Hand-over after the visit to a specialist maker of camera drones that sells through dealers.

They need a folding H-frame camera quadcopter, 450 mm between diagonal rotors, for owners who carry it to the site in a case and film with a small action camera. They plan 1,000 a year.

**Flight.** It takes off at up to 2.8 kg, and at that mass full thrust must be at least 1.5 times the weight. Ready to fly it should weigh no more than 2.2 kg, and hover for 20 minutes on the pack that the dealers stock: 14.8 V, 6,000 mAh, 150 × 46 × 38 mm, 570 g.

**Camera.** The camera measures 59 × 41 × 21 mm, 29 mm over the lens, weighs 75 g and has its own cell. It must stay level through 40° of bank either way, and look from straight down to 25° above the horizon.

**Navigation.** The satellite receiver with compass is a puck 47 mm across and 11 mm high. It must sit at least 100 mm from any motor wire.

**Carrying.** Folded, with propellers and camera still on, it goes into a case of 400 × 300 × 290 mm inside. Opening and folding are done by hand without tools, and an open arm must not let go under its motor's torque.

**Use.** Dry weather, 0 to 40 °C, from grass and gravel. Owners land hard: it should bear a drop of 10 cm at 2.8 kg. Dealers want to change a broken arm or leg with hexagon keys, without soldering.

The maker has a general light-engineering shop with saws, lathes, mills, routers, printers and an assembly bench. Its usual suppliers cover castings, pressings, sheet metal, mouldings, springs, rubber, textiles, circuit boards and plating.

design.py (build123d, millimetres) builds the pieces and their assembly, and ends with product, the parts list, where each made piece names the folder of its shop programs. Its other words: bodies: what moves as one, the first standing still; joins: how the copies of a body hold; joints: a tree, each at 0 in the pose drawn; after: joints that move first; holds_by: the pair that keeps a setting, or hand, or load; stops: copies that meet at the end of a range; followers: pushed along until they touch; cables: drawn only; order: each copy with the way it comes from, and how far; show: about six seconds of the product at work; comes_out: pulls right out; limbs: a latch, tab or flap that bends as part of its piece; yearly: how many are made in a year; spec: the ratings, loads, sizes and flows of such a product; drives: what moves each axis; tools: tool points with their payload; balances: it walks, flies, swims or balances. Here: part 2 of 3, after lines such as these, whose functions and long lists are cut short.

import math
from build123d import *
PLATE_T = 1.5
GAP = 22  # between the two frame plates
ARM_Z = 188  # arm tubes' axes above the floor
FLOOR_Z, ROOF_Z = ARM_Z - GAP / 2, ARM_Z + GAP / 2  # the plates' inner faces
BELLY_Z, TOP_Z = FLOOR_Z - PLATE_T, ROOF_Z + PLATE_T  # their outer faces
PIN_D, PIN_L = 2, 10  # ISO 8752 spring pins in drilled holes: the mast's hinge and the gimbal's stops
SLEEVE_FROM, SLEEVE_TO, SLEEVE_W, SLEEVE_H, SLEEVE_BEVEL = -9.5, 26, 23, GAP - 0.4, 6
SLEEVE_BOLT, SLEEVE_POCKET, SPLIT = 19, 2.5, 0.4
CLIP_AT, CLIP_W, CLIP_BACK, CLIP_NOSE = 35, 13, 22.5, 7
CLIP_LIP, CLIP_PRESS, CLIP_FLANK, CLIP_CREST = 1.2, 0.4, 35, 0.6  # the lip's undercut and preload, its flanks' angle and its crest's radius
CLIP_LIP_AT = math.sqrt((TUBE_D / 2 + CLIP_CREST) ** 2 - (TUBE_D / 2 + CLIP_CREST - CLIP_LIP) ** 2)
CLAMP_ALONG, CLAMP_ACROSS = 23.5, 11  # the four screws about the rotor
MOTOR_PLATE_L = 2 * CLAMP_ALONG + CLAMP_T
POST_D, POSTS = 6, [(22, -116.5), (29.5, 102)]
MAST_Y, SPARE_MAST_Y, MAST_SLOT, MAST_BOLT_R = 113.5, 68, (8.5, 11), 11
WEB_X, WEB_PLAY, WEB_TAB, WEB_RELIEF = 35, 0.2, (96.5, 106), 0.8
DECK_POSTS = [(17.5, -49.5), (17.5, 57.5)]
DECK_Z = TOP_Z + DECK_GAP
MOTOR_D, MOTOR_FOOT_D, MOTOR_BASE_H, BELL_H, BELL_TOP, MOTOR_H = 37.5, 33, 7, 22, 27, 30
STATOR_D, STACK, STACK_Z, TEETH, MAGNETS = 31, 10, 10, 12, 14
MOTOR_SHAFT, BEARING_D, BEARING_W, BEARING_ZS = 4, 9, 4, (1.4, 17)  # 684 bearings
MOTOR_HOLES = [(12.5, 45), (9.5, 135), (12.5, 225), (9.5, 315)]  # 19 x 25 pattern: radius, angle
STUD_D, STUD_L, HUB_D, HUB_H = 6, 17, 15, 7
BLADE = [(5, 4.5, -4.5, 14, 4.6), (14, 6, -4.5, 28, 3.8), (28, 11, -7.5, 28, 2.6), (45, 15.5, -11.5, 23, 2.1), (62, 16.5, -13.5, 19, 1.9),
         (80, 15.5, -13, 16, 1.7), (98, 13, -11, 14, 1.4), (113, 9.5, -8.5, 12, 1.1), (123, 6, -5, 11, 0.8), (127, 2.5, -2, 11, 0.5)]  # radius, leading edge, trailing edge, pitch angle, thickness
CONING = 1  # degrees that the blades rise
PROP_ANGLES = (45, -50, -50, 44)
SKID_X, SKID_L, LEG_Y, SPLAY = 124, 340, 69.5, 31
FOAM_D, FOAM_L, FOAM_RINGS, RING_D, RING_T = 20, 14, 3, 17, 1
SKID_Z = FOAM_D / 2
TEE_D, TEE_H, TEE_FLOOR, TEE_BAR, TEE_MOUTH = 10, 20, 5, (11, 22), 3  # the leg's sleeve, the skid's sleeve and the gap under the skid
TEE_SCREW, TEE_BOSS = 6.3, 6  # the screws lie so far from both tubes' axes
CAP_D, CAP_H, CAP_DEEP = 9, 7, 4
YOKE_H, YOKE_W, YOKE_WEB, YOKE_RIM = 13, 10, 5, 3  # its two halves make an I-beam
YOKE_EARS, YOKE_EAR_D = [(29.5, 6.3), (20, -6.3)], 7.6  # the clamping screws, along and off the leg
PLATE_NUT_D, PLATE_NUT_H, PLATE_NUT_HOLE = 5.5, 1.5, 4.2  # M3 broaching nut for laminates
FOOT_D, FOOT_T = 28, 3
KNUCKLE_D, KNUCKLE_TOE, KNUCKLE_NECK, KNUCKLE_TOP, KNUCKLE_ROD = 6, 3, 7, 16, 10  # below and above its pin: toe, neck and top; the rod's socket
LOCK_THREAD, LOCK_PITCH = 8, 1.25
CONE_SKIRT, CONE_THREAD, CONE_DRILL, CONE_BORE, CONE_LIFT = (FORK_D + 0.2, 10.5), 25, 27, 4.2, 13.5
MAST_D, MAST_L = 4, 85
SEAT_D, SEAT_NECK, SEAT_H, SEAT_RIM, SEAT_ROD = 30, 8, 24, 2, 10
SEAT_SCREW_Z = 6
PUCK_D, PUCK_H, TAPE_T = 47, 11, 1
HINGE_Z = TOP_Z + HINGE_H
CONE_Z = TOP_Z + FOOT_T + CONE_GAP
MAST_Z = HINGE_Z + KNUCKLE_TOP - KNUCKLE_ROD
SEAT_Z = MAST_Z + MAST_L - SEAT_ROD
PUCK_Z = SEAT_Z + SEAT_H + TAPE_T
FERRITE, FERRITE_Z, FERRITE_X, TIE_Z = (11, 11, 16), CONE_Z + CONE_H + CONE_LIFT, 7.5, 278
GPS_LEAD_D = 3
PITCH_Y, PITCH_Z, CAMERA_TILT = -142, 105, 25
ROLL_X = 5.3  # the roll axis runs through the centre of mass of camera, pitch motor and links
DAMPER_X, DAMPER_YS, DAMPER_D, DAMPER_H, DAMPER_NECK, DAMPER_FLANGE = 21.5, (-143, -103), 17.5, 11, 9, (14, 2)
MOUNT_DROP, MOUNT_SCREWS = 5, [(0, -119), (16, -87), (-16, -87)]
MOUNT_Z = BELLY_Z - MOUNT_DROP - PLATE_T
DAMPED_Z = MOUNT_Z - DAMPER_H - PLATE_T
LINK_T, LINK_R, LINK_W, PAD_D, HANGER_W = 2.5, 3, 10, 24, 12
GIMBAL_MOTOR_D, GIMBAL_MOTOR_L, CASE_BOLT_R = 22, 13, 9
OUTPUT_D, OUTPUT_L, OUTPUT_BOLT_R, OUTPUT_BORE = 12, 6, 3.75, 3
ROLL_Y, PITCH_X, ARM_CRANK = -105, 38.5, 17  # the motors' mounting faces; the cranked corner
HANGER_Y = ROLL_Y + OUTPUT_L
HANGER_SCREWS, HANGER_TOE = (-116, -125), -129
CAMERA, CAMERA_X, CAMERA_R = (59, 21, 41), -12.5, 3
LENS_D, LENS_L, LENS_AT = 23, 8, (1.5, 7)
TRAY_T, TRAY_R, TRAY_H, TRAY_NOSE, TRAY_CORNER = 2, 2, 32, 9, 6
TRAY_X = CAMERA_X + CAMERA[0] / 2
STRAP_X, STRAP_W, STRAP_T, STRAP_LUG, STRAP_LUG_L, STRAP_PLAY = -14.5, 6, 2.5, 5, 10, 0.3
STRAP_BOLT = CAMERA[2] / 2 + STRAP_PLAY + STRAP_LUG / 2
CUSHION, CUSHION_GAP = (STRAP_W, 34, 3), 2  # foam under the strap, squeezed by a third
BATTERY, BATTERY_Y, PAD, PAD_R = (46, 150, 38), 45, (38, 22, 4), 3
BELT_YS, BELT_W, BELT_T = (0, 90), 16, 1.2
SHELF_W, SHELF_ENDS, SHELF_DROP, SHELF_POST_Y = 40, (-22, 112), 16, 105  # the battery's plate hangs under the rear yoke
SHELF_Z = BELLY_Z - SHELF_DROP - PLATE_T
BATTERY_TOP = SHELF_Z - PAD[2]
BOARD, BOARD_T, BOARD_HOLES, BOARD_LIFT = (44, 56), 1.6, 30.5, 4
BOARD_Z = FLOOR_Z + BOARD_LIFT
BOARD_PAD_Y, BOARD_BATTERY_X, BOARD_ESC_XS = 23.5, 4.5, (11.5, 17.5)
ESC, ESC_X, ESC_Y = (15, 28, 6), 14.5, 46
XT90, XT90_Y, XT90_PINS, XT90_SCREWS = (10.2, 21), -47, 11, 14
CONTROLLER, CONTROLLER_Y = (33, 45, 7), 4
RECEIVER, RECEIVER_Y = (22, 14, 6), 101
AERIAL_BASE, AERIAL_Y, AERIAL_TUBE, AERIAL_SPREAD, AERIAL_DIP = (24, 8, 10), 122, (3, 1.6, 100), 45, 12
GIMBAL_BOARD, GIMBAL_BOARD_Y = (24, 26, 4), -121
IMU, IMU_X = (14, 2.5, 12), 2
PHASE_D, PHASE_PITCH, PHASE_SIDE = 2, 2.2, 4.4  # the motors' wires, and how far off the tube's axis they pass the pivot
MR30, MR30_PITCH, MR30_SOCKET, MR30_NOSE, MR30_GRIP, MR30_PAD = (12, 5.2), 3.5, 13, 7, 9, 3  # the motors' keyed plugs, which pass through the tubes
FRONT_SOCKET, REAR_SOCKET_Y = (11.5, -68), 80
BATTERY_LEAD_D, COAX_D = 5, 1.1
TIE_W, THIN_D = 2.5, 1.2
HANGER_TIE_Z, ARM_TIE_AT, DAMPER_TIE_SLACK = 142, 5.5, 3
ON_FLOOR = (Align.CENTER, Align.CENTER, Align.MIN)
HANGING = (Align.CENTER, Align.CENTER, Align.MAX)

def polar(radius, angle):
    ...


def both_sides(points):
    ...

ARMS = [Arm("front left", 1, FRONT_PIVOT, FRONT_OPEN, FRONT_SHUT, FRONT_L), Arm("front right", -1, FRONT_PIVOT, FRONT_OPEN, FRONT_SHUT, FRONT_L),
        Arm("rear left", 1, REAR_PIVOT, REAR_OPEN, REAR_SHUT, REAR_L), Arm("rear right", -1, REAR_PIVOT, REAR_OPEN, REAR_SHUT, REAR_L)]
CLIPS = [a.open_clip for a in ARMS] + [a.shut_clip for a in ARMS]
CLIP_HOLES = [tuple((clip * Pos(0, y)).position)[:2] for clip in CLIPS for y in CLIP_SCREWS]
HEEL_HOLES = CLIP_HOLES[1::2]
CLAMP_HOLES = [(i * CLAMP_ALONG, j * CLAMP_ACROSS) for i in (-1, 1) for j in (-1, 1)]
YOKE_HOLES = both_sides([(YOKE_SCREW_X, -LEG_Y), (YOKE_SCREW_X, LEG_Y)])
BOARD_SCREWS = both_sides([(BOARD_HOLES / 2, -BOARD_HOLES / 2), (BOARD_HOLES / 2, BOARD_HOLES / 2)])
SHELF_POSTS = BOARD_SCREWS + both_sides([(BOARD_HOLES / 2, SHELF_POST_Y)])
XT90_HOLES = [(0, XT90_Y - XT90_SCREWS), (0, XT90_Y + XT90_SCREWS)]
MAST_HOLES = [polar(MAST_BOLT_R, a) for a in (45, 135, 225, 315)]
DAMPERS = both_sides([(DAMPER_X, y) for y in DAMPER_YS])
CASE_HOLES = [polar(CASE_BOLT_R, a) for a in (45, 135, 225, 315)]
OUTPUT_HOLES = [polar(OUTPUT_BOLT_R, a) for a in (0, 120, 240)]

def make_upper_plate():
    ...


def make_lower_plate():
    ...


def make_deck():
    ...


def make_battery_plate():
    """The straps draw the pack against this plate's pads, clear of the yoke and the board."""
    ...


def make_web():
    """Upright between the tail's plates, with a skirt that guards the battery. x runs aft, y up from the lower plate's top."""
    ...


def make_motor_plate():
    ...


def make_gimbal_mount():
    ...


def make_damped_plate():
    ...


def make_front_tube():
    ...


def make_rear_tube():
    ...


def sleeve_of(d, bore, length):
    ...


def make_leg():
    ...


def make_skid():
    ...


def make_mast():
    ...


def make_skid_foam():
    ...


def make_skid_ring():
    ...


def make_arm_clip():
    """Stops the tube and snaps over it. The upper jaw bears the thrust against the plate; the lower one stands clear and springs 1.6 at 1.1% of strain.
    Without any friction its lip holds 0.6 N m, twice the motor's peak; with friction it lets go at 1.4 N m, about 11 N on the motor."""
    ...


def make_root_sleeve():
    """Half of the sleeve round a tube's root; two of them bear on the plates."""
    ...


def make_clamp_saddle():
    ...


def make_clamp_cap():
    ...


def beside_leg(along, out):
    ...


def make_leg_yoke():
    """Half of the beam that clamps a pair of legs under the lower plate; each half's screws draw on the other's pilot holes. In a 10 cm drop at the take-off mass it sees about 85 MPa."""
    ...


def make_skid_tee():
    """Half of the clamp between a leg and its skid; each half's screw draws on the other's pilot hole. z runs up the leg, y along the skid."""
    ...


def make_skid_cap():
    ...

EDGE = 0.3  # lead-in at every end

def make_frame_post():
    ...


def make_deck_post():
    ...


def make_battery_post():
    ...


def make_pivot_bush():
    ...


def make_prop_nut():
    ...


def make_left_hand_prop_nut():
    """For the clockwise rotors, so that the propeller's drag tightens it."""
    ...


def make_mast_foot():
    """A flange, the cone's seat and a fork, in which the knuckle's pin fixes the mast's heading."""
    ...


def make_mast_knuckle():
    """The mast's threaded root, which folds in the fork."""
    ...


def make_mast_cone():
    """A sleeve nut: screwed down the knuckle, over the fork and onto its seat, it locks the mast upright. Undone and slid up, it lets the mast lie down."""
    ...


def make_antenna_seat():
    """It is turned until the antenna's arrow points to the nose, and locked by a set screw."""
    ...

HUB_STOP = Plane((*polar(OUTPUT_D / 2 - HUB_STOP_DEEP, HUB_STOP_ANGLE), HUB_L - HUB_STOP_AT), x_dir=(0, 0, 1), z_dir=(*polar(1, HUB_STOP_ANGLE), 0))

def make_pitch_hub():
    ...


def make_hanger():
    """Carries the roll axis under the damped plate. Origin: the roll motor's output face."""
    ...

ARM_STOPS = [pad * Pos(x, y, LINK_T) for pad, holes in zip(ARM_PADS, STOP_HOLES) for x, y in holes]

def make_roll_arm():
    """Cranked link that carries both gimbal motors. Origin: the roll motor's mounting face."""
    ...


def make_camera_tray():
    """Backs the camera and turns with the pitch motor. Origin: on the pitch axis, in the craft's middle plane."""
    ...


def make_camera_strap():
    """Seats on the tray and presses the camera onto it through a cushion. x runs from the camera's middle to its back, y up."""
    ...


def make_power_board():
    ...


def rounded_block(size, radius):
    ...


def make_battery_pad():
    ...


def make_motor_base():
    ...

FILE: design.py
def make_motor_stator():
    with BuildPart() as stator:
        with BuildSketch(Plane.XY.offset(STACK_Z)):
            Circle(STATOR_D / 2)
            Circle(STATOR_D / 2 - 1, mode=Mode.SUBTRACT)
            with PolarLocations(STATOR_D / 2, TEETH, 180 / TEETH):
                Rectangle(4, 1.8, mode=Mode.SUBTRACT)
            with PolarLocations(11, TEETH):
                Rectangle(7.6, 2)
            Circle(8)
            Circle(6, mode=Mode.SUBTRACT)
        extrude(amount=STACK)
        with BuildSketch(Plane.YZ.offset(8.8)):
            with Locations((0, STACK_Z + STACK / 2)):
                SlotOverall(STACK + 4.4, 4.4, rotation=90)
        coil = extrude(amount=5.2, mode=Mode.PRIVATE)
        with PolarLocations(0, TEETH):
            add(coil)
    return stator.part


def make_motor_bell():
    r, top = MOTOR_D / 2, MOTOR_H + STUD_L
    with BuildPart() as bell:
        with BuildSketch(Plane.XZ):
            Polygon((0, 0.2), (MOTOR_SHAFT / 2, 0.2), (MOTOR_SHAFT / 2, 0.6), (3.5, 0.6), (3.5, BEARING_ZS[0] - 0.2), (MOTOR_SHAFT / 2, BEARING_ZS[0] - 0.2), (MOTOR_SHAFT / 2, BEARING_ZS[1] + BEARING_W + 0.1), (2.8, BEARING_ZS[1] + BEARING_W + 0.1),
                    (2.8, 22), (5, 22), (6, BELL_TOP - 2), (r - 4.5, BELL_TOP - 2), (r - 1, BELL_H - 0.5), (r - 1, MOTOR_BASE_H + 0.6), (r, MOTOR_BASE_H + 0.6), (r, BELL_H), (r - 3, BELL_TOP - 1), (r - 4.5, BELL_TOP),
                    (HUB_D / 2 + 2, BELL_TOP), (HUB_D / 2 + 2, MOTOR_H - 1.5), (HUB_D / 2, MOTOR_H), (STUD_D / 2, MOTOR_H), (STUD_D / 2, top - 0.6), (STUD_D / 2 - 0.6, top), (0, top), align=None)
        revolve(axis=Axis.Z)
        with BuildSketch(Plane.XY.offset(STACK_Z)):  # magnets
            with PolarLocations(STATOR_D / 2 + 1.4, MAGNETS):
                Rectangle(2, 5.5)
        extrude(amount=STACK)
        with BuildSketch(Plane.XY.offset(BELL_H + 0.6)):  # air windows in the shoulder
            with PolarLocations(r - 0.5, 6):
                RectangleRounded(5.5, 9, 1.5)
        extrude(amount=BELL_TOP - BELL_H, mode=Mode.SUBTRACT)
    return bell.part


def make_motor_bearing():
    with BuildPart() as bearing:
        add(sleeve_of(BEARING_D, MOTOR_SHAFT + 0.06, BEARING_W))
        with BuildSketch(Plane.XY, Plane.XY.offset(BEARING_W - 0.3)):
            Circle(3.9)
            Circle(2.8, mode=Mode.SUBTRACT)
        extrude(amount=0.3, mode=Mode.SUBTRACT)
    return bearing.part


def blade_section(radius, lead, trail, pitch, thick, hand):
    """A cambered aerofoil; its leading edge is the higher one."""
    c, s = math.cos(math.radians(pitch)), math.sin(math.radians(pitch))
    camber = min(radius / 45, 1) * 0.04 * (lead - trail)

    def spot(f, side):
        u = lead + f * (trail - lead)
        v = camber * (4 * f * (1 - f) - 0.6) + side * thick * 1.3 * math.sqrt(f) * (1 - f)
        return radius, hand * (u * c - v * s), HUB_H / 2 + u * s + v * c + radius * math.tan(math.radians(CONING))

    steps = (0, 0.04, 0.15, 0.35, 0.6, 0.8, 0.95)
    upper, lower = ([spot(f, side) for f in steps] for side in (1, -1))
    return Face(Wire([Edge.make_spline(upper[::-1] + lower[1:], parameters=list(range(13))), Edge.make_line(lower[-1], upper[-1])]))


def propeller(hand):
    with BuildPart() as prop:
        blade = loft([blade_section(*row, hand) for row in BLADE])
        add(blade.rotate(Axis.Z, 180))
        Cylinder(HUB_D / 2, HUB_H, align=ON_FLOOR)
        Cylinder(STUD_D / 2 + 0.05, 3 * HUB_H, mode=Mode.SUBTRACT)
    return prop.part


def make_propeller_ccw():
    return propeller(1)


def make_propeller_cw():
    return propeller(-1)


def make_gimbal_motor_case():
    """The mounting face is z = 0; the housing with its wound stator stands on it."""
    with BuildPart() as case:
        Cylinder(GIMBAL_MOTOR_D / 2, GIMBAL_MOTOR_L, align=ON_FLOOR)
        chamfer(case.edges().sort_by(Axis.Z)[-1], 0.6)
        with Locations((0, 0, 4.5)):  # seam between base and cover
            add(sleeve_of(GIMBAL_MOTOR_D + 1, GIMBAL_MOTOR_D - 0.6, 0.5), mode=Mode.SUBTRACT)
        Cylinder(OUTPUT_D / 2 + 0.05, GIMBAL_MOTOR_L - 1, align=ON_FLOOR, mode=Mode.SUBTRACT)
        with Locations((0, 0, 5)):
            Cylinder(GIMBAL_MOTOR_D / 2 - 3.7, 6, align=ON_FLOOR, mode=Mode.SUBTRACT)
        with Locations(*CASE_HOLES):
            Cylinder(2 / 2, 4.2, align=ON_FLOOR, mode=Mode.SUBTRACT)
    return case.part


def make_gimbal_motor_rotor():
    with BuildPart() as rotor:
        with Locations((0, 0, -OUTPUT_L)):
            Cylinder(OUTPUT_D / 2, OUTPUT_L + GIMBAL_MOTOR_L - 1.1, align=ON_FLOOR)
            Cylinder(OUTPUT_BORE / 2, OUTPUT_L + GIMBAL_MOTOR_L, align=ON_FLOOR, mode=Mode.SUBTRACT)
            with Locations(*OUTPUT_HOLES):
                Cylinder(2 / 2, 5.5, align=ON_FLOOR, mode=Mode.SUBTRACT)
        with Locations((0, 0, 5.1)):  # magnet ring
            add(sleeve_of(GIMBAL_MOTOR_D - 8, OUTPUT_D, 5.8))
    return rotor.part


def make_damper():
    (flange_d, flange_t), h = DAMPER_FLANGE, DAMPER_H / 2
    with BuildPart() as damper:
        with BuildSketch(Plane.XZ):
            with BuildLine():
                Polyline((DAMPER_D / 2 - 2.2, h), (DAMPER_NECK / 2, h), (DAMPER_NECK / 2, h + PLATE_T), (flange_d / 2, h + PLATE_T), (flange_d / 2 - 1.2, h + PLATE_T + flange_t), (3, h + PLATE_T + flange_t), (3, h - 1.5), (6, 2), (6, 0), (DAMPER_D / 2, 0))
                TangentArc((DAMPER_D / 2, 0), (DAMPER_D / 2 - 2.2, h), tangent=(0, 1))
            make_face()
        revolve(axis=Axis.Z)
        mirror(about=Plane.XY)
    return damper.part


CAMERA_FACE = Plane.XZ.offset(CAMERA[1] / 2)
DISPLAY, DISPLAY_AT = (12.5, 15.5), (-31, 5)


def make_camera_body():
    with BuildPart() as camera:
        with Locations((CAMERA_X, 0)):
            Box(*CAMERA)
        fillet(camera.edges(), CAMERA_R - 0.5)
        with BuildSketch(CAMERA_FACE):
            with Locations(DISPLAY_AT):
                RectangleRounded(*DISPLAY, 1)
        extrude(amount=-0.6, mode=Mode.SUBTRACT)
        with BuildSketch(CAMERA_FACE):  # mode button and status lamps
            with Locations((DISPLAY_AT[0], -10.5)):
                Circle(5.5)
                Circle(4.5, mode=Mode.SUBTRACT)
                Circle(3.5)
            with Locations((-20.5, -8), (-20.5, -14)):
                Circle(2)
        extrude(amount=0.6)
        with Locations((DISPLAY_AT[0], 0, CAMERA[2] / 2)):  # shutter button
            Cylinder(5, 1.2)
    return camera.part


def make_camera_lens():
    with BuildPart() as lens:
        with BuildSketch(Plane((LENS_AT[0], -CAMERA[1] / 2, LENS_AT[1]), x_dir=(1, 0, 0), z_dir=(0, 0, -1))):
            with BuildLine():
                Polyline((0, LENS_L - 0.5), (0, 0), (LENS_D / 2, 0), (LENS_D / 2, LENS_L - 1), (LENS_D / 2 - 1, LENS_L), (9.5, LENS_L), (8.5, LENS_L - 2.5), (6.5, LENS_L - 2.5))
                TangentArc((0, LENS_L - 0.5), (6.5, LENS_L - 2.5), tangent=(1, 0))
            make_face()
        revolve(axis=Axis((LENS_AT[0], 0, LENS_AT[1]), (0, 1, 0)))
    return lens.part


def make_camera_display():
    with BuildPart() as display:
        with BuildSketch(CAMERA_FACE):
            with Locations(DISPLAY_AT):
                RectangleRounded(*DISPLAY, 1)
        extrude(amount=-0.6)
    return display.part


def make_antenna():
    with BuildPart() as puck:
        Cylinder(PUCK_D / 2, PUCK_H, align=ON_FLOOR)
        fillet(puck.edges().sort_by(Axis.Z)[-1], 5)
        fillet(puck.edges().sort_by(Axis.Z)[0], 1.5)
        with BuildSketch(Plane.XY.offset(PUCK_H)):  # the compass's arrow
            with Locations((0, 10 - PUCK_D / 2)):
                RegularPolygon(3.5, 3, rotation=-90)
        extrude(amount=-0.4, mode=Mode.SUBTRACT)
    return puck.part


def make_ferrite():
    with BuildPart() as ferrite:
        add(rounded_block(FERRITE, 2))
        Cylinder(GPS_LEAD_D / 2 + 0.2, FERRITE[2], align=ON_FLOOR, mode=Mode.SUBTRACT)
    return ferrite.part


def make_mast_tie():
    """Drawn round the mast and the antenna's lead."""
    with BuildPart() as tie:
        with BuildSketch():
            with Locations((GPS_LEAD_D / 2 + 0.2, 0)):
                SlotCenterToCenter(GPS_LEAD_D + 0.4, MAST_D + 2)
                with Locations((0, MAST_D / 2 + 1.8)):
                    Rectangle(5, 3.6)
                SlotCenterToCenter(GPS_LEAD_D + 0.4, MAST_D, mode=Mode.SUBTRACT)
        extrude(amount=TIE_W)
    return tie.part


def make_ferrite_tie():
    """Drawn round the mast and the ferrite."""
    with BuildSketch() as inside:
        Circle(MAST_D / 2)
        with Locations((FERRITE_X, 0)):
            RectangleRounded(FERRITE[0], FERRITE[1], 2)
        Polygon((-1.3, -1.52), (FERRITE_X - 4.8, -FERRITE[1] / 2 + 0.48), (FERRITE_X - 4.8, FERRITE[1] / 2 - 0.48), (-1.3, 1.52), align=None)
    with BuildPart() as tie:
        with BuildSketch():
            add(offset(inside.sketch, 1, mode=Mode.PRIVATE))
            with Locations((FERRITE_X, FERRITE[1] / 2 + 1.8)):
                Rectangle(5, 3.6)
            add(inside.sketch, mode=Mode.SUBTRACT)
        extrude(amount=TIE_W)
    return tie.part


def link_tie(width):
    """Drawn round a gimbal link and the leads that lie on its outer face, y = 0."""
    with BuildSketch() as inside:
        Polygon((width / 2, -LINK_T), (width / 2, 0), (2, THIN_D + 0.1), (-2, THIN_D + 0.1), (-width / 2, 0), (-width / 2, -LINK_T), align=None)
    with BuildPart() as tie:
        with BuildSketch():
            add(offset(inside.sketch, 1, mode=Mode.PRIVATE))
            with Locations((0, THIN_D + 1.9)):
                Rectangle(5, 3.6)
            add(inside.sketch, mode=Mode.SUBTRACT)
        extrude(amount=TIE_W / 2, both=True)
    return tie.part


def make_hanger_tie():
    return link_tie(HANGER_W)


def make_arm_tie():
    return link_tie(LINK_W)


def make_damper_tie():
    """A slack loop through a damper and round both plates, which catches the gimbal if a damper pulls out."""
    inside, width, height = 2.7, DAMPER_D / 2 - 2.6, DAMPER_H + 2 * (PLATE_T + DAMPER_FLANGE[1]) + DAMPER_TIE_SLACK
    with BuildPart() as tie:
        with BuildSketch(Plane.XZ):
            with Locations((inside + width / 2, -DAMPER_TIE_SLACK / 2)):
                RectangleRounded(width + 2, height + 2, 1.4)
                with Locations((width / 2 + 1.8, 0)):
                    Rectangle(3.6, 5)
                RectangleRounded(width, height, 0.4, mode=Mode.SUBTRACT)
        extrude(amount=TIE_W / 2, both=True)
    return tie.part


CONTACT_GRIP = 0.04


def keyed(width, height):
    """A connector's section; two bevelled corners let it go in one way only."""
    with BuildSketch() as section:
        Rectangle(width, height)
        chamfer(section.vertices().group_by(Axis.X)[0], 0.3 * height)
        fillet(section.vertices().group_by(Axis.X)[-1], 0.25 * height)
    return section.sketch


def make_motor_socket():
    """MR30 socket on a speed controller's wires, which enter at z = 0."""
    with BuildPart() as socket:
        extrude(keyed(*MR30), amount=MR30_SOCKET)
        with BuildSketch(Plane.XY.offset(MR30_SOCKET)):
            add(keyed(MR30[0] - 1.4, MR30[1] - 1.4))
        extrude(amount=-MR30_NOSE, mode=Mode.SUBTRACT)
    return socket.part


def make_motor_plug():
    with BuildPart() as plug:
        extrude(keyed(*MR30), amount=MR30_GRIP)
        extrude(keyed(MR30[0] - 1.4 + CONTACT_GRIP, MR30[1] - 1.4 + CONTACT_GRIP), amount=-MR30_NOSE)
    return plug.part


AERIALS = [Pos(side * 2, 0.5 - AERIAL_BASE[1] / 2, AERIAL_BASE[2] - 3) * Rot(0, 0, -side * AERIAL_SPREAD) * Rot(-90 - AERIAL_DIP, 0, 0) for side in (1, -1)]


def make_aerial_holder():
    """Two tubes in a V, which hold the receiver's aerials behind the tail, clear of the carbon."""
    d, bore, length = AERIAL_TUBE
    with BuildPart() as holder:
        add(rounded_block(AERIAL_BASE, 1.5))
        with Locations(*[place * Pos(0, 0, 5) for place in AERIALS]):
            Cylinder(d / 2, length - 5, align=ON_FLOOR)
        with Locations(*[place * Pos(0, 0, -2) for place in AERIALS]):
            Cylinder(bore / 2, length + 1, align=ON_FLOOR, mode=Mode.SUBTRACT)
    return holder.part


def module(size, sockets):
    """A cased board with keyed sockets (x, end, width) in its two ends."""
    with BuildPart() as case:
        add(rounded_block(size, 2))
        chamfer(case.edges().group_by(Axis.Z)[-1], 0.6)
        for x, end, width in sockets:
            with Locations((x, end * size[1] / 2, size[2] / 2)):
                Box(width, 1, 0.4 * size[2], mode=Mode.SUBTRACT)
                with Locations((0, 0, 0.2 * size[2])):
                    Box(1, 1, 0.6, mode=Mode.SUBTRACT)
    return case.part


def make_flight_controller():
    return module(CONTROLLER, [(x, -1, 3.4) for x in (-10, -5, 5, 10)] + [(x, 1, 3.4) for x in (-12, -6, 0, 6)])


def make_receiver():
    return module(RECEIVER, [(0, -1, 3.4), (-2, 1, 2), (2, 1, 2)])


def make_gimbal_controller():
    return module(GIMBAL_BOARD, [(x, 1, 3) for x in (-8, -4, 0, 4, 8)])


def make_speed_controller():
    with BuildPart() as esc:
        Box(*ESC, align=ON_FLOOR)
        fillet(esc.edges().filter_by(Axis.Y), 1.5)
    return esc.part


def make_imu():
    with BuildPart() as imu:
        Box(*IMU, align=(Align.CENTER, Align.MIN, Align.CENTER))
        fillet(imu.edges().filter_by(Axis.Y), 1.5)
    return imu.part


def make_battery():
    with BuildPart() as pack:
        Box(*BATTERY, align=HANGING)
        fillet(pack.edges(), 3)
    return pack.part


def make_battery_strap():
    """Hook-and-loop strap round the battery and its plate."""
    half = [(BATTERY[0] / 2, BATTERY_TOP - BATTERY[2]), (BATTERY[0] / 2, BATTERY_TOP - 1), (SHELF_W / 2, SHELF_Z + PLATE_T)]
    with BuildSketch() as inside:
        Polygon(*half, *[(-x, z) for x, z in half[::-1]], align=None)
        fillet(inside.vertices().group_by(Axis.Y)[0], 3)
    with BuildPart() as strap:
        with BuildSketch(Plane.XZ):
            add(offset(inside.sketch, BELT_T, mode=Mode.PRIVATE))
            add(inside.sketch, mode=Mode.SUBTRACT)
        extrude(amount=BELT_W / 2, both=True)
    return strap.part


XT90_FLANGE, XT90_SHROUD, XT90_CUPS, XT90_PLUG = 4, 12, 6, 14


def make_power_socket():
    """XT90 panel socket; its flange lies on z = 0 and it opens downward."""
    with BuildPart() as socket:
        with BuildSketch():
            RectangleRounded(XT90[0] + 2, 2 * XT90_SCREWS + 8, 4)
            with GridLocations(1, 2 * XT90_SCREWS, 1, 2):
                Circle(2.5 / 2, mode=Mode.SUBTRACT)
        extrude(amount=XT90_FLANGE)
        with BuildSketch():
            add(keyed(XT90[1], XT90[0]), rotation=90)
            add(keyed(XT90[1] - 2, XT90[0] - 2), rotation=90, mode=Mode.SUBTRACT)
        extrude(amount=-XT90_SHROUD)
        with Locations((0, XT90_PINS / 2, XT90_FLANGE), (0, -XT90_PINS / 2, XT90_FLANGE)):
            Cylinder(2.6, XT90_CUPS, align=ON_FLOOR)
    return socket.part


def make_power_plug():
    with BuildPart() as plug:
        with BuildSketch():
            add(keyed(XT90[1] - 2 + CONTACT_GRIP, XT90[0] - 2 + CONTACT_GRIP), rotation=90)
        extrude(amount=-XT90_SHROUD)
        with BuildSketch(Plane.XY.offset(-XT90_SHROUD)):
            add(keyed(XT90[1], XT90[0]), rotation=90)
        extrude(amount=-XT90_PLUG)
    return plug.part


# ---------------------------------------------------------------- fasteners
def screw(d, length, head_d, head_h, key, head="cap"):
    tip = 0.12 * d
    crown = {"cap": [(d / 2, 0), (head_d / 2, 0), (head_d / 2, 0.9 * head_h), (head_d / 2 - 0.1 * head_h, head_h), (0, head_h)],
             "button": [(d / 2, 0), (head_d / 2, 0), (head_d / 2, 0.15 * head_h), (head_d / 2, head_h), (0, head_h)],
             "sunk": [(d / 2, (d - head_d) / 2), (head_d / 2, 0), (0, 0)]}[head]
    with BuildPart() as bolt:
        with BuildSketch(Plane.XZ):
            with BuildLine():
                if head == "button":
                    Polyline((0.2 * head_d, head_h), (0, head_h), (0, -length), (d / 2 - tip, -length), (d / 2, tip - length), *crown[:3])
                    RadiusArc(crown[2], (0.2 * head_d, head_h), -0.5 * head_d)
                else:
                    Polyline((0, -length), (d / 2 - tip, -length), (d / 2, tip - length), *crown, close=True)
            make_face()
        revolve(axis=Axis.Z)
        with BuildSketch(Plane.XY.offset(head_h)):
            RegularPolygon(key / 2, 6, major_radius=False)
        extrude(amount=-0.45 * d if head == "cap" else -0.33 * d, mode=Mode.SUBTRACT)
    return bolt.part


def cap_screw(d, length):
    return screw(d, length, *{2: (3.8, 2, 1.5), 2.5: (4.5, 2.5, 2)}[d])


def button_screw(d, length):
    return screw(d, length, *{2.5: (4.7, 1.4, 1.5), 3: (5.7, 1.65, 2)}[d], "button")


def hex_nut(d, flats, height, collar):
    with BuildPart() as nut:
        with BuildSketch():
            RegularPolygon(flats / 2, 6, major_radius=False)
        extrude(amount=height)
        Cylinder(0.46 * flats, height + collar, align=ON_FLOOR)
        Cylinder(d / 2, height + collar, align=ON_FLOOR, mode=Mode.SUBTRACT)
    return nut.part


def make_spring_pin():
    with BuildPart() as pin:
        Cylinder(PIN_D / 2, PIN_L, align=HANGING)
        chamfer(pin.edges().filter_by(GeomType.CIRCLE), 0.2)
        Cylinder(PIN_D / 2 - 0.4, PIN_L, align=HANGING, mode=Mode.SUBTRACT)
        Box(0.24, PIN_D, PIN_L, align=(Align.CENTER, Align.MAX, Align.MAX), mode=Mode.SUBTRACT)
    return pin.part


def make_set_screw():
    with BuildPart() as grub:
        Cylinder(2.5 / 2, 3, align=HANGING)
        chamfer(grub.edges().sort_by(Axis.Z)[0], 0.3)
        with BuildSketch():
            RegularPolygon(1.3 / 2, 6, major_radius=False)
        extrude(amount=-1.2, mode=Mode.SUBTRACT)
    return grub.part


PILLAR_THREAD, PILLAR_STUD = 4, 7


def make_mount_pillar():
    with BuildPart() as pillar:
        with BuildSketch():
            RegularPolygon(5.5 / 2, 6, major_radius=False)
        extrude(amount=MOUNT_DROP)
        Cylinder(3 / 2, MOUNT_DROP + PILLAR_STUD, align=ON_FLOOR)
        chamfer(pillar.edges().sort_by(Axis.Z)[-1], EDGE)
        Cylinder(3 / 2, PILLAR_THREAD, align=ON_FLOOR, mode=Mode.SUBTRACT)
    return pillar.part


def make_plate_nut():
    with BuildPart() as nut:
        Cylinder(PLATE_NUT_D / 2, PLATE_NUT_H, align=ON_FLOOR)
        Cylinder(PLATE_NUT_HOLE / 2 + 0.02, PLATE_T - 0.1, align=HANGING)  # the shank's knurl, 4.7 across, cuts into the plate
        Cylinder(3 / 2, 4 * PLATE_NUT_H, mode=Mode.SUBTRACT)
    return nut.part


# ---------------------------------------------------------------- places
FLIP = Rot(180, 0, 0)
ROLL = Pos(ROLL_X, ROLL_Y, PITCH_Z)
PITCH = Pos(0, PITCH_Y, PITCH_Z) * Rot(-CAMERA_TILT, 0, 0)
ROLL_MOTOR = ROLL * Rot(90, 0, 0)
TO_SIDE = Location(Plane((0, 0, 0), x_dir=(0, 1, 0), z_dir=(1, 0, 0)))
PITCH_CASE = Pos(PITCH_X, PITCH_Y, PITCH_Z) * TO_SIDE
LEGS = [Pos(side * SKID_X, y, SKID_Z) * Rot(0, -side * SPLAY, 0) for y in (-LEG_Y, LEG_Y) for side in (1, -1)]
SKID_ENDS = [Pos(side * SKID_X, end * (SKID_L / 2 - CAP_DEEP), SKID_Z) * Rot(-90 * end, 0, 0) for side in (1, -1) for end in (-1, 1)]
FOAM_PITCH = FOAM_L + RING_T
PROPS = [Pos(a.motor.position) * Pos(0, 0, MOTOR_H) * Rot(0, 0, angle) for a, angle in zip(ARMS, PROP_ANGLES)]
ESCS = [(a.side * ESC_X, math.copysign(ESC_Y, a.pivot[1])) for a in ARMS]

YOKES = [Pos(0, y, BELLY_Z) * Rot(0, 0, turn) for y in (-LEG_Y, LEG_Y) for turn in (0, 180)]
TEES = [leg * Rot(0, 0, turn) for leg in LEGS for turn in (0, 180)]
PITCH_HUB = PITCH * Pos(TRAY_X + TRAY_T, 0, 0) * TO_SIDE
AERIAL_HOLDER = Pos(0, AERIAL_Y, FLOOR_Z + TAPE_T)

# The motors' sockets lie on foam pads, the front ones on the lower plate and the rear ones on the webs. z runs toward the plug, y away from the pad.
SOCKETS = [Location(Plane((side * FRONT_SOCKET[0], FRONT_SOCKET[1], FLOOR_Z + MR30_PAD + MR30[1] / 2), x_dir=(1, 0, 0), z_dir=(0, -1, 0))) for side in (1, -1)]
SOCKETS += [Location(Plane((side * (WEB_X + PLATE_T / 2 + MR30_PAD + MR30[1] / 2), REAR_SOCKET_Y, ARM_Z), x_dir=(0, 0, side), z_dir=(0, 1, 0))) for side in (1, -1)]
CRANK = Location(Plane((PITCH_X - ARM_CRANK, ROLL_Y + LINK_T, PITCH_Z), x_dir=(0, 0, -1), z_dir=(1, -1, 0)))  # z runs along the roll arm's slanted face, y points out of it


def up(points, z):
    return [Pos(x, y, z) for x, y in points]


def down(points, z):
    return [Pos(x, y, z) * FLIP for x, y in points]


if __name__ == "__main__":
    clip, sleeve, saddle, clamp_cap, bush = make_arm_clip(), make_root_sleeve(), make_clamp_saddle(), make_clamp_cap(), make_pivot_bush()
    front_tube, rear_tube, motor_plate, web = make_front_tube(), make_rear_tube(), make_motor_plate(), make_web()
    base, stator, bell, bearing, prop_nut = make_motor_base(), make_motor_stator(), make_motor_bell(), make_motor_bearing(), make_prop_nut()
    cw, ccw, left_hand_nut, frame_post, deck_post = make_propeller_cw(), make_propeller_ccw(), make_left_hand_prop_nut(), make_frame_post(), make_deck_post()
    yoke, leg, tee, skid, foam, ring, skid_cap = make_leg_yoke(), make_leg(), make_skid_tee(), make_skid(), make_skid_foam(), make_skid_ring(), make_skid_cap()
    case, rotor, damper, esc, pad, strap = make_gimbal_motor_case(), make_gimbal_motor_rotor(), make_damper(), make_speed_controller(), make_battery_pad(), make_battery_strap()
    clip_screw, clamp_screw, pivot_screw, sleeve_screw, mast_screw = cap_screw(2.5, 8), button_screw(2.5, 20), cap_screw(2.5, 6), cap_screw(2.5, 22), button_screw(2.5, 8)
    short_screw, long_screw, hanger_screw, socket_screw = button_screw(3, 6), button_screw(3, 12), button_screw(2.5, 4), button_screw(2.5, 5)
    yoke_screw, mount_screw, gear_screw, plate_nut, pin = button_screw(3, 16), button_screw(3, 10), button_screw(2.5, 10), make_plate_nut(), make_spring_pin()
    battery_post, motor_socket, motor_plug, damper_tie = make_battery_post(), make_motor_socket(), make_motor_plug(), make_damper_tie()
    small_screw, hub_screw = cap_screw(2, 6), screw(2, 20, 4.48, 0, 1.3, "sunk")
    small_nut, lock_nut = hex_nut(2.5, 5, 2, 0.75), hex_nut(3, 5.5, 2.4, 1.6)
    board_spacer, mount_spacer = sleeve_of(6, 3.2, BOARD_LIFT), sleeve_of(6, 3.2, MOUNT_DROP)
    esc_tape, socket_pad = rounded_block((ESC[0] - 5, ESC[1] - 4, TAPE_T), 1), rounded_block((MR30[0] - 2, 8, MR30_PAD), 1)
    mast_holes = [(x, MAST_Y + y) for x, y in MAST_HOLES]
    pivots, ears = [a.pivot for a in ARMS], [beside_leg(*ear) for ear in YOKE_EARS]

    assembly = Compound(children=[
        Pos(0, 0, BELLY_Z) * make_lower_plate(),  # Lower plate-1
        Pos(0, 0, ROOF_Z) * make_upper_plate(),  # Upper plate-1
        Pos(0, 0, DECK_Z) * make_deck(),  # Deck-1
        *[Pos(side * WEB_X - PLATE_T / 2, 0, FLOOR_Z) * TO_SIDE * web for side in (1, -1)],  # Web
        *[place * frame_post for place in up(both_sides(POSTS), FLOOR_Z)],  # Frame post
        *[place * deck_post for place in up(both_sides(DECK_POSTS), TOP_Z)],  # Deck post
        *[place * short_screw for place in down(both_sides(POSTS), BELLY_Z) + up(both_sides(POSTS), TOP_Z) + down(both_sides(DECK_POSTS), ROOF_Z) + up(both_sides(DECK_POSTS), DECK_Z + PLATE_T)],  # Post screw
        *[Pos(0, 0, ARM_Z) * place * clip for place in CLIPS],  # Arm clip
        *[place * clip_screw for place in down(HEEL_HOLES, BELLY_Z) + up(CLIP_HOLES, TOP_Z)],  # Clip screw
        *[place * bush for place in up(pivots, FLOOR_Z)],  # Pivot bush
        *[place * pivot_screw for place in down(pivots, BELLY_Z) + up(pivots, TOP_Z)],  # Pivot screw
        *[a.place * front_tube for a in ARMS[:2]],  # Front tube
        *[a.place * rear_tube for a in ARMS[2:]],  # Rear tube

        *[a.place * Rot(turn, 0, 0) * sleeve for a in ARMS for turn in (0, 180)],  # Root sleeve
        *[a.place * Pos(SLEEVE_BOLT, -a.sense * (SLEEVE_W / 2 - SLEEVE_POCKET), 0) * Rot(90 * a.sense, 0, 0) * sleeve_screw for a in ARMS],  # Sleeve screw
        *[a.place * Pos(SLEEVE_BOLT, a.sense * (SLEEVE_W / 2 - SLEEVE_POCKET), 0) * Rot(-90 * a.sense, 0, 0) * small_nut for a in ARMS],  # Sleeve nut
        *[a.place * Pos(a.length + x, 0, 0) * saddle for a in ARMS for x in (-CLAMP_ALONG, CLAMP_ALONG)],  # Clamp saddle
        *[a.place * Pos(a.length + x, 0, 0) * FLIP * clamp_cap for a in ARMS for x in (-CLAMP_ALONG, CLAMP_ALONG)],  # Clamp cap
        *[a.motor * Pos(0, 0, -PLATE_T) * motor_plate for a in ARMS],  # Motor plate
        *[a.motor * place * clamp_screw for a in ARMS for place in up(CLAMP_HOLES, 0)],  # Clamp screw
        *[a.motor * base for a in ARMS],  # Motor base
        *[a.motor * stator for a in ARMS],  # Motor stator
        *[a.motor * Pos(0, 0, z) * bearing for a in ARMS for z in BEARING_ZS],  # Motor bearing
        *[a.motor * bell for a in ARMS],  # Motor bell
        *[a.motor * place * short_screw for a in ARMS for place in down([polar(*hole) for hole in MOTOR_HOLES], -PLATE_T)],  # Motor screw
        *[PROPS[k] * cw for k in (1, 2)],  # Propeller CW
        *[PROPS[k] * ccw for k in (0, 3)],  # Propeller CCW
        *[PROPS[k] * Pos(0, 0, HUB_H) * left_hand_nut for k in (1, 2)],  # Left-hand propeller nut
        *[PROPS[k] * Pos(0, 0, HUB_H) * prop_nut for k in (0, 3)],  # Propeller nut
        *[place * yoke for place in YOKES],  # Leg yoke
        *[place * plate_nut for place in up(YOKE_HOLES + MOUNT_SCREWS[1:], FLOOR_Z)],  # Plate nut
        *[place * yoke_screw for place in down(YOKE_HOLES, BELLY_Z - YOKE_H)],  # Yoke screw
        *[place * Pos(x, YOKE_W / 2, z) * Rot(-90, 0, 0) * gear_screw for place in YOKES for x, z in ears],  # Leg screw
        *[place * Pos(0, 0, TEE_FLOOR) * leg for place in LEGS],  # Leg
        *[place * tee for place in TEES],  # Skid tee
        *[place * Pos(TEE_D / 2, TEE_SCREW, TEE_SCREW) * Rot(0, 90, 0) * gear_screw for place in TEES],  # Tee screw
        *[Pos(side * SKID_X, SKID_L / 2, SKID_Z) * Rot(90, 0, 0) * skid for side in (1, -1)],  # Skid
        *[end * Pos(0, 0, -k * FOAM_PITCH - RING_T) * ring for end in SKID_ENDS for k in range(FOAM_RINGS + 1)],  # Skid ring
        *[end * Pos(0, 0, -(k + 1) * FOAM_PITCH) * foam for end in SKID_ENDS for k in range(FOAM_RINGS)],  # Skid foam
        *[end * skid_cap for end in SKID_ENDS],  # Skid cap
        Pos(0, MAST_Y, TOP_Z) * make_mast_foot(),  # Mast foot-1
        *[place * mast_screw for place in up(mast_holes, TOP_Z + FOOT_T)],  # Mast screw
        *[place * small_nut for place in down(mast_holes, ROOF_Z)],  # Mast nut
        Pos(0, MAST_Y, HINGE_Z - KNUCKLE_TOE) * make_mast_knuckle(),  # Mast knuckle-1
        Pos(PIN_L / 2, MAST_Y, HINGE_Z) * Rot(0, 90, 0) * pin,  # Mast pin-1
        Pos(0, MAST_Y, CONE_Z) * make_mast_cone(),  # Mast cone-1
        Pos(0, MAST_Y, MAST_Z) * make_mast(),  # Mast-1
        Pos(0, MAST_Y, SEAT_Z) * make_antenna_seat(),  # Antenna seat-1
        Pos(0, MAST_Y + MAST_D / 2 + 3, SEAT_Z + SEAT_SCREW_Z) * Rot(-90, 0, 0) * make_set_screw(),  # Seat screw-1
        Pos(0, MAST_Y, PUCK_Z - TAPE_T) * sleeve_of(SEAT_D - 2, 0, TAPE_T),  # Antenna tape-1
        Pos(0, MAST_Y, PUCK_Z) * make_antenna(),  # Satellite antenna-1
        Pos(FERRITE_X, MAST_Y, FERRITE_Z) * make_ferrite(),  # Ferrite-1
        Pos(0, MAST_Y, FERRITE_Z + FERRITE[2] / 2 - 1) * make_ferrite_tie(),  # Ferrite tie-1
        Pos(0, MAST_Y, TIE_Z) * make_mast_tie(),  # Mast tie-1
        Pos(0, 0, MOUNT_Z) * make_gimbal_mount(),  # Gimbal mount-1
        Pos(*MOUNT_SCREWS[0], MOUNT_Z + PLATE_T) * make_mount_pillar(),  # Mount pillar-1
        Pos(*MOUNT_SCREWS[0], MOUNT_Z) * FLIP * button_screw(3, 5),  # Pillar screw-1
        Pos(*MOUNT_SCREWS[0], FLOOR_Z) * lock_nut,  # Lock nut-1
        *[place * mount_spacer for place in up(MOUNT_SCREWS[1:], MOUNT_Z + PLATE_T)],  # Mount spacer
        *[place * mount_screw for place in down(MOUNT_SCREWS[1:], MOUNT_Z)],  # Mount screw
        *[place * damper for place in up(DAMPERS, MOUNT_Z - DAMPER_H / 2)],  # Damper
        *[Pos(side * DAMPER_X, DAMPER_YS[1], MOUNT_Z - DAMPER_H / 2) * Rot(0, 0, 90 - 90 * side) * damper_tie for side in (1, -1)],  # Damper tie
        Pos(0, 0, DAMPED_Z) * make_damped_plate(),  # Damped plate-1
        Pos(ROLL_X, HANGER_Y, PITCH_Z) * make_hanger(),  # Hanger-1
        *[place * hanger_screw for place in up([(ROLL_X, y) for y in HANGER_SCREWS], DAMPED_Z + PLATE_T)],  # Hanger screw
        Pos(ROLL_X - 10, GIMBAL_BOARD_Y - 2, DAMPED_Z + PLATE_T) * rounded_block((14, 20, 2 * TAPE_T), 1),  # Gimbal tape-1
        Pos(0, GIMBAL_BOARD_Y, DAMPED_Z + PLATE_T + 2 * TAPE_T) * make_gimbal_controller(),  # Gimbal controller-1
        ROLL * make_roll_arm(),  # Roll arm-1
        *[place * pin for place in [ROLL * stop for stop in ARM_STOPS] + [PITCH_HUB * HUB_STOP.location * FLIP]],  # Stop pin
        Pos(ROLL_X, HANGER_Y + LINK_T, HANGER_TIE_Z) * make_hanger_tie(),  # Hanger tie-1
        CRANK * Pos(0, 0, ARM_TIE_AT) * make_arm_tie(),  # Arm tie-1
        *[place * case for place in (ROLL_MOTOR, PITCH_CASE)],  # Gimbal motor case
        *[place * rotor for place in (ROLL_MOTOR, PITCH * Pos(PITCH_X, 0, 0) * TO_SIDE)],  # Gimbal motor rotor
        *[motor * place * small_screw for motor in (ROLL_MOTOR, PITCH_CASE) for place in down(CASE_HOLES, -LINK_T)],  # Case screw
        *[ROLL_MOTOR * place * small_screw for place in down(OUTPUT_HOLES, -OUTPUT_L - LINK_T)],  # Output screw
        PITCH_HUB * make_pitch_hub(),  # Pitch hub-1
        PITCH * make_camera_tray(),  # Camera tray-1
        *[PITCH * TO_SIDE * place * hub_screw for place in down(OUTPUT_HOLES, TRAY_X)],  # Hub screw
        PITCH * Pos(IMU_X, CAMERA[1] / 2 + TRAY_T, 0) * make_imu(),  # Gimbal sensor-1
        PITCH * make_camera_body(),  # Camera body-1
        PITCH * make_camera_lens(),  # Camera lens-1
        PITCH * make_camera_display(),  # Camera display-1
        PITCH * Pos(STRAP_X - STRAP_W / 2, 0, 0) * TO_SIDE * make_camera_strap(),  # Camera strap-1
        PITCH * Pos(STRAP_X, -CAMERA[1] / 2 - CUSHION_GAP, 0) * Rot(-90, 0, 0) * rounded_block(CUSHION, 1),  # Strap cushion-1
        *[PITCH * Pos(STRAP_X, CAMERA[1] / 2 + TRAY_T, side * STRAP_BOLT) * Rot(-90, 0, 0) * small_screw for side in (1, -1)],  # Strap screw
        Pos(0, 0, BOARD_Z) * make_power_board(),  # Power board-1
        *[place * board_spacer for place in up(BOARD_SCREWS, FLOOR_Z)],  # Board spacer
        *[place * long_screw for place in up(BOARD_SCREWS, BOARD_Z + BOARD_T)],  # Board screw
        *[Pos(x + math.copysign(2.5, x), y, FLOOR_Z) * esc_tape for x, y in ESCS],  # Controller tape
        *[place * esc for place in up(ESCS, FLOOR_Z + TAPE_T)],  # Speed controller
        *[place * Pos(0, -MR30[1] / 2, MR30_SOCKET - 4) * Rot(90, 0, 0) * socket_pad for place in SOCKETS],  # Socket pad
        *[place * motor_socket for place in SOCKETS],  # Motor socket
        *[place * Pos(0, 0, MR30_SOCKET) * motor_plug for place in SOCKETS],  # Motor plug
        Pos(0, XT90_Y, FLOOR_Z) * make_power_socket(),  # Power socket-1
        *[place * socket_screw for place in down(XT90_HOLES, BELLY_Z)],  # Socket screw
        Pos(0, XT90_Y, FLOOR_Z) * make_power_plug(),  # Power plug-1
        Pos(0, CONTROLLER_Y, TOP_Z) * rounded_block((CONTROLLER[0] - 4, CONTROLLER[1] - 6, TAPE_T), 1),  # Flight controller tape-1
        Pos(0, CONTROLLER_Y, TOP_Z + TAPE_T) * make_flight_controller(),  # Flight controller-1
        Pos(0, RECEIVER_Y, FLOOR_Z) * rounded_block((RECEIVER[0] - 2, RECEIVER[1] - 2, TAPE_T), 1),  # Receiver tape-1
        Pos(0, RECEIVER_Y, FLOOR_Z + TAPE_T) * make_receiver(),  # Receiver-1
        Pos(0, AERIAL_Y, FLOOR_Z) * rounded_block((*AERIAL_BASE[:2], TAPE_T), 1.5),  # Aerial tape-1
        AERIAL_HOLDER * make_aerial_holder(),  # Aerial holder-1
        *[place * battery_post for place in up(SHELF_POSTS, SHELF_Z + PLATE_T)],  # Battery post
        Pos(0, 0, SHELF_Z) * make_battery_plate(),  # Battery plate-1
        *[place * short_screw for place in up(SHELF_POSTS[4:], FLOOR_Z) + down(SHELF_POSTS, SHELF_Z)],  # Battery screw
        *[Pos(0, y, BATTERY_TOP) * pad for y in BELT_YS],  # Battery pad
        Pos(0, BATTERY_Y, BATTERY_TOP) * make_battery(),  # Battery-1
        *[Pos(0, y, 0) * strap for y in BELT_YS],  # Battery strap
    ])


# ---------------------------------------------------------------- product
def copies(name, first, last=None):
    return [f"{name}-{k}" for k in range(first, (last or first) + 1)]


def share(name, count, k):
    """The k-th set of so many copies."""
    return copies(name, count * k + 1, count * (k + 1))


def made(folder, material, finish, **more):
    return {"folder": folder, "material": material, "finish": finish, **more}


def bought(name, material, finish, grams, **more):
    return {"bought": name, "material": material, "finish": finish, "grams": grams, **more}


def thread(male, d, pitch, start, end):
    return {"male": male, "d": d, "pitch": pitch, "from": list(start), "to": list(end)}


def tapped(d, pitch, points, z0, z1):
    return [thread(False, d, pitch, (x, y, z0), (x, y, z1)) for x, y in points]


def black_screw(name):
    return {"bought": name, "finish": "blackened steel"}


def forming_screw(head, length):
    return bought(f"thread-forming {head} screw for plastics 2.5 x {length}", "steel", "blackened steel", round(0.3 + 0.035 * length, 1), threads=[thread(True, 2.5, -1.1, (0, 0, 0), (0, 0, -length))])


def cable_tie(finish):
    return bought("cable tie 2.5 x 100, nylon, 80 N", "pa66", finish, 0.3, flexible=True)


def tape(size):
    return bought(f"double-sided foam tape {size}", "foam", "dark grey foam", 0.3)


def rounded_run(d, body, corners):
    """Points and directions along corners that one body holds, each corner rounded to 3.4 diameters."""
    points = [Vector(p) for p in corners]
    ways = [(b - a).normalized() for a, b in zip(points, points[1:])]
    through = [(points[0], ways[0])]
    for point, before, after in zip(points[1:], ways, ways[1:]):
        half = math.radians(before.get_angle(after)) / 2
        lead, middle = 3.4 * d * math.tan(half), (before + after).normalized()
        crown = (point + (after - before).normalized() * lead * math.tan(half / 2), middle) if half > 0.01 else (point, middle)
        through += [(point - before * lead, before), *[crown] * (half > 0.4), (point + after * lead, after)] if lead > 0.6 else [crown]
    through.append((points[-1], ways[-1]))
    through = [p for k, p in enumerate(through) if k in (0, len(through) - 1) or (through[k + 1][0] - p[0]).dot(p[1]) > 0.6 and (p[0] - through[0][0]).length > 0.6]
    return [[body, [round(v, 2) for v in point], [round(v, 3) for v in way]] for point, way in through]


def cable(d, colour, *runs):
    """A lead made of runs (body, corners). From one run to the next it hangs free, and is long enough there for the joint's whole range."""
    return {"d": d, "finish": f"{colour} rubber", "through": [point for body, corners in runs for point in rounded_run(d, body, corners)]}


CARBON, RED, BLACK = "#1d1d1f plastic", "#ea2c1f plastic", "black plastic"
ALU, SHEET, NYLON = "aluminium 6061-T6", "aluminium 5052-H32", "PA6-GF30"
MOTOR = "brushless outrunner motor 3110, 700 KV, 14.8 V 21 A, with M6 propeller adapter (left-hand thread on the clockwise pair)"
GIMBAL_MOTOR = "enclosed brushless gimbal motor 22 x 13, 12 V 0.5 A, hollow output"
ACTION_CAMERA = "action camera 59 x 41 x 21 with its own cell"
SPRING_PIN = bought("slotted spring pin ISO 8752 2 x 10, heavy duty, 2.82 kN", "spring steel", "oiled spring steel", 0.146, flexible=True)

FOLDS = [f"{a.name} fold" for a in ARMS]
ROTORS = [f"{a.name} rotor" for a in ARMS]
TUBES = copies("Front tube", 1, 2) + copies("Rear tube", 1, 2)
PROPELLERS = ["Propeller CCW-1", "Propeller CW-1", "Propeller CW-2", "Propeller CCW-2"]
PROPELLER_NUTS = ["Propeller nut-1", "Left-hand propeller nut-1", "Left-hand propeller nut-2", "Propeller nut-2"]
SPINS = (1, -1, -1, 1)  # seen from above, anticlockwise is positive; each turns the way its arm folds, so that drag presses the arm onto its open stop
PARKED = [(spin * (a.heading - 10 * a.side - angle)) % 180 for a, angle, spin in zip(ARMS, PROP_ANGLES, SPINS)]  # blades nearly in line with their arm, for folding
ASIDE = [(spin * (-math.copysign(22, a.pivot[1]) * a.side - angle)) % 180 for a, angle, spin in zip(ARMS, PROP_ANGLES, SPINS)]  # out of the way of the arm that folds past
JAW_HINGE = 10  # a tapered jaw bends as if hinged three quarters of the way from its lip to its root
JAW_SWING = round(math.degrees((CLIP_LIP + CLIP_PRESS) / (JAW_HINGE + CLIP_LIP_AT)) + 0.1, 1)  # as the tube passes the lip
CONE_TURNS = round(360 * CONE_LIFT / LOCK_PITCH)
MAST_AFT, MAST_DOWN = -80, 77.8  # the cone meets the foot; the antenna lies on the deck
UP, DOWN = [0, 0, 1], [0, 0, -1]
CAMERA_WAY = list(Vector(0, -1, 0).rotate(Axis.X, -CAMERA_TILT))
CAMERA_BACK = [-v for v in CAMERA_WAY]


def put(names, way=None, travel=30, **more):
    step = {"put": [names] if isinstance(names, str) else names, **more}
    return {**step, "from": list(way), "travel": travel} if way else step


def group(name, *steps):
    return {"group": name, "steps": list(steps)}


def arm_steps(k):
    """The motor's plug and wires are drawn through the open tube before the bush and the sleeve's screw go in. The arm comes out again by its two pivot screws and that plug."""
    a, halves = ARMS[k], share("Root sleeve", 2, k)
    return [
        group(f"{a.name} motor",
              put([f"Motor base-{k + 1}", f"Motor stator-{k + 1}", *share("Motor bearing", 2, k), f"Motor bell-{k + 1}"]),
              put(f"Motor plate-{k + 1}", DOWN), put(share("Motor screw", 4, k), DOWN)),
        group(f"{a.name} arm",
              put(TUBES[k]), put(f"Arm clip-{k + 1}", a.way(1), a.length + 10), put(share("Clamp cap", 2, k), DOWN), put(share("Clamp saddle", 2, k), UP),
              put(f"@{a.name} motor", UP), put(share("Clamp screw", 4, k), UP, 70),
              put(halves[0], a.way(0, 1)), put(halves[1], a.way(0, -1)), put(f"Pivot bush-{k + 1}", UP),
              put(f"Sleeve nut-{k + 1}", a.way(0, a.sense)), put(f"Sleeve screw-{k + 1}", a.way(0, -a.sense), 40)),
        put(f"@{a.name} arm", UP, 40),
    ]


def leg_steps(k):
    """A pair of legs is clamped between its yoke's halves, and screwed under the frame."""
    halves, fore, aft = share("Leg yoke", 2, k), [0, -1, 0], [0, 1, 0]
    return [group(f"legs {k + 1}", put(halves[0]), put(share("Leg", 2, k), fore), put(halves[1], fore), put(share("Leg screw", 2, 2 * k), aft), put(share("Leg screw", 2, 2 * k + 1), fore)),
            put(f"@legs {k + 1}", DOWN), put(share("Yoke screw", 2, k), DOWN)]


def gear_steps(k):
    """The skid on one side, with its foam and caps, and the tees that clamp it to both legs."""
    ends, steps = [(2 * k, [0, -1, 0]), (2 * k + 1, [0, 1, 0])], [put(f"Skid-{k + 1}")]
    for end, way in ends:
        rings, foams = share("Skid ring", FOAM_RINGS + 1, end), share("Skid foam", FOAM_RINGS, end)
        steps += [put(name, way, 70) for pair in zip(rings[::-1], foams[::-1] + [f"Skid cap-{end + 1}"]) for name in pair]
    ways = [TEES[2 * k + half].x_axis.direction for half in (0, 1)]
    tees, screws = ([[f"{name}-{2 * leg + half + 1}" for leg in (k, k + 2)] for half in (0, 1)] for name in ("Skid tee", "Tee screw"))
    return [put(tees[0], ways[0]), group(f"skid {k + 1}", *steps), put(f"@skid {k + 1}", ways[1]), put(tees[1], ways[1]), put(screws[0], ways[0]), put(screws[1], ways[1])]


def phase_leads(k):
    """Three wires from a speed controller to its socket, and the motor's three from the plug, round a loop that the fold takes up, through the tube and round its end.
    They stay 2 clear of every screw, and at the tube's end they lean in, clear of the shoulder that the folded arm meets."""
    a, (x, y) = ARMS[k], ESCS[k]
    tip, over, side = a.length + MOTOR_PLATE_L / 2, GAP / 2 + PLATE_T + 3, a.sense * PHASE_SIDE
    socket = SOCKETS[k].position
    across, start, end = abs(socket.X), socket.Y, socket.Y + math.copysign(MR30_SOCKET + MR30_GRIP, y)
    leads = []
    for n in (-1, 0, 1):
        step, pole = n * PHASE_PITCH, n * MR30_PITCH
        level = ARM_Z + step
        if y < 0:
            feed = [(across + pole, y - ESC[1] / 2, socket.Z), (across + pole, start, socket.Z)]
            loop = [(across + pole, end, socket.Z), (across + pole, end - 5.3, socket.Z), (3.7, -100, level), (3.7, -113.3, level), (13, -111.7, level)]
            entry = [(-7, side - a.sense * 0.6, step), (-3.3, side, step)]
        else:
            lane, turn, low = ESC_X - step, 70.2 + step, FLOOR_Z + TAPE_T + ESC[2] - 1.4
            feed = [(lane, y + ESC[1] / 2, low), (lane, turn, low), (across, turn, ARM_Z + pole), (across, start, ARM_Z + pole)]
            loop = [(across, end, ARM_Z + pole), (across, end + 3.7, ARM_Z + pole), (37, 110.7, level), (37, 128, level), (47, 124.2, level)]
            entry = [(-11.3, -a.sense * 0.4, step), (-7.7, side, step)]
        lane = -a.sense * step
        twist = ((SLEEVE_BOLT + 2) / 2, (side + lane) * 0.75, (PHASE_SIDE + step) * 0.75)  # from beside the bush to above the sleeve's screw
        inside = [*entry, (4, side, step), twist, (SLEEVE_BOLT - 2, lane, PHASE_SIDE), (CLIP_AT, lane, PHASE_SIDE), (tip - 20, lane, -PHASE_SIDE), (tip + 15.5, lane, -PHASE_SIDE), (tip - 2, lane, over), (a.length + MOTOR_D / 2 - 1.6, lane, over)]
        feed, loop = ([(a.side * u, v, w) for u, v, w in run] for run in (feed, loop))
        leads += [frame_lead(PHASE_D, "black", *feed), cable(PHASE_D, "black", ("frame", loop), (f"{a.name} arm", [a.point(*p) for p in inside]))]
    return leads


def frame_lead(d, colour, *points):
    return cable(d, colour, ("frame", points))


def placed(place, *points):
    return [tuple((place * Pos(*p)).position) for p in points]


def supply_leads():
    pad_z, cup_z, plug_z = BOARD_Z + BOARD_T, FLOOR_Z + XT90_FLANGE + XT90_CUPS, FLOOR_Z - XT90_SHROUD - XT90_PLUG
    pack_y, leads = BATTERY_Y - BATTERY[1] / 2, []
    for side, colour in ((1, "red"), (-1, "black")):
        pin, low = XT90_Y + side * XT90_PINS / 2, BATTERY_TOP - BATTERY[2] + 11 + side * 4
        leads.append(frame_lead(BATTERY_LEAD_D, colour, (0, pack_y, low), (0, pin, low + 6), (0, pin, plug_z)))
        leads.append(frame_lead(BATTERY_LEAD_D, colour, (side * 4.5, pin, cup_z), (side * 5.6, pin + 9, cup_z), (side * BOARD_BATTERY_X, -BOARD_PAD_Y, pad_z + BATTERY_LEAD_D / 2)))
    for x, y in ESCS:
        for pad, colour in zip(BOARD_ESC_XS, ("red", "black")):
            pad, end = math.copysign(pad, x), math.copysign(1, y)
            leads.append(frame_lead(2.4, colour, (pad, end * BOARD_PAD_Y, pad_z + 1.2), (pad, y - end * ESC[1] / 2, pad_z + 1.2)))
    return leads
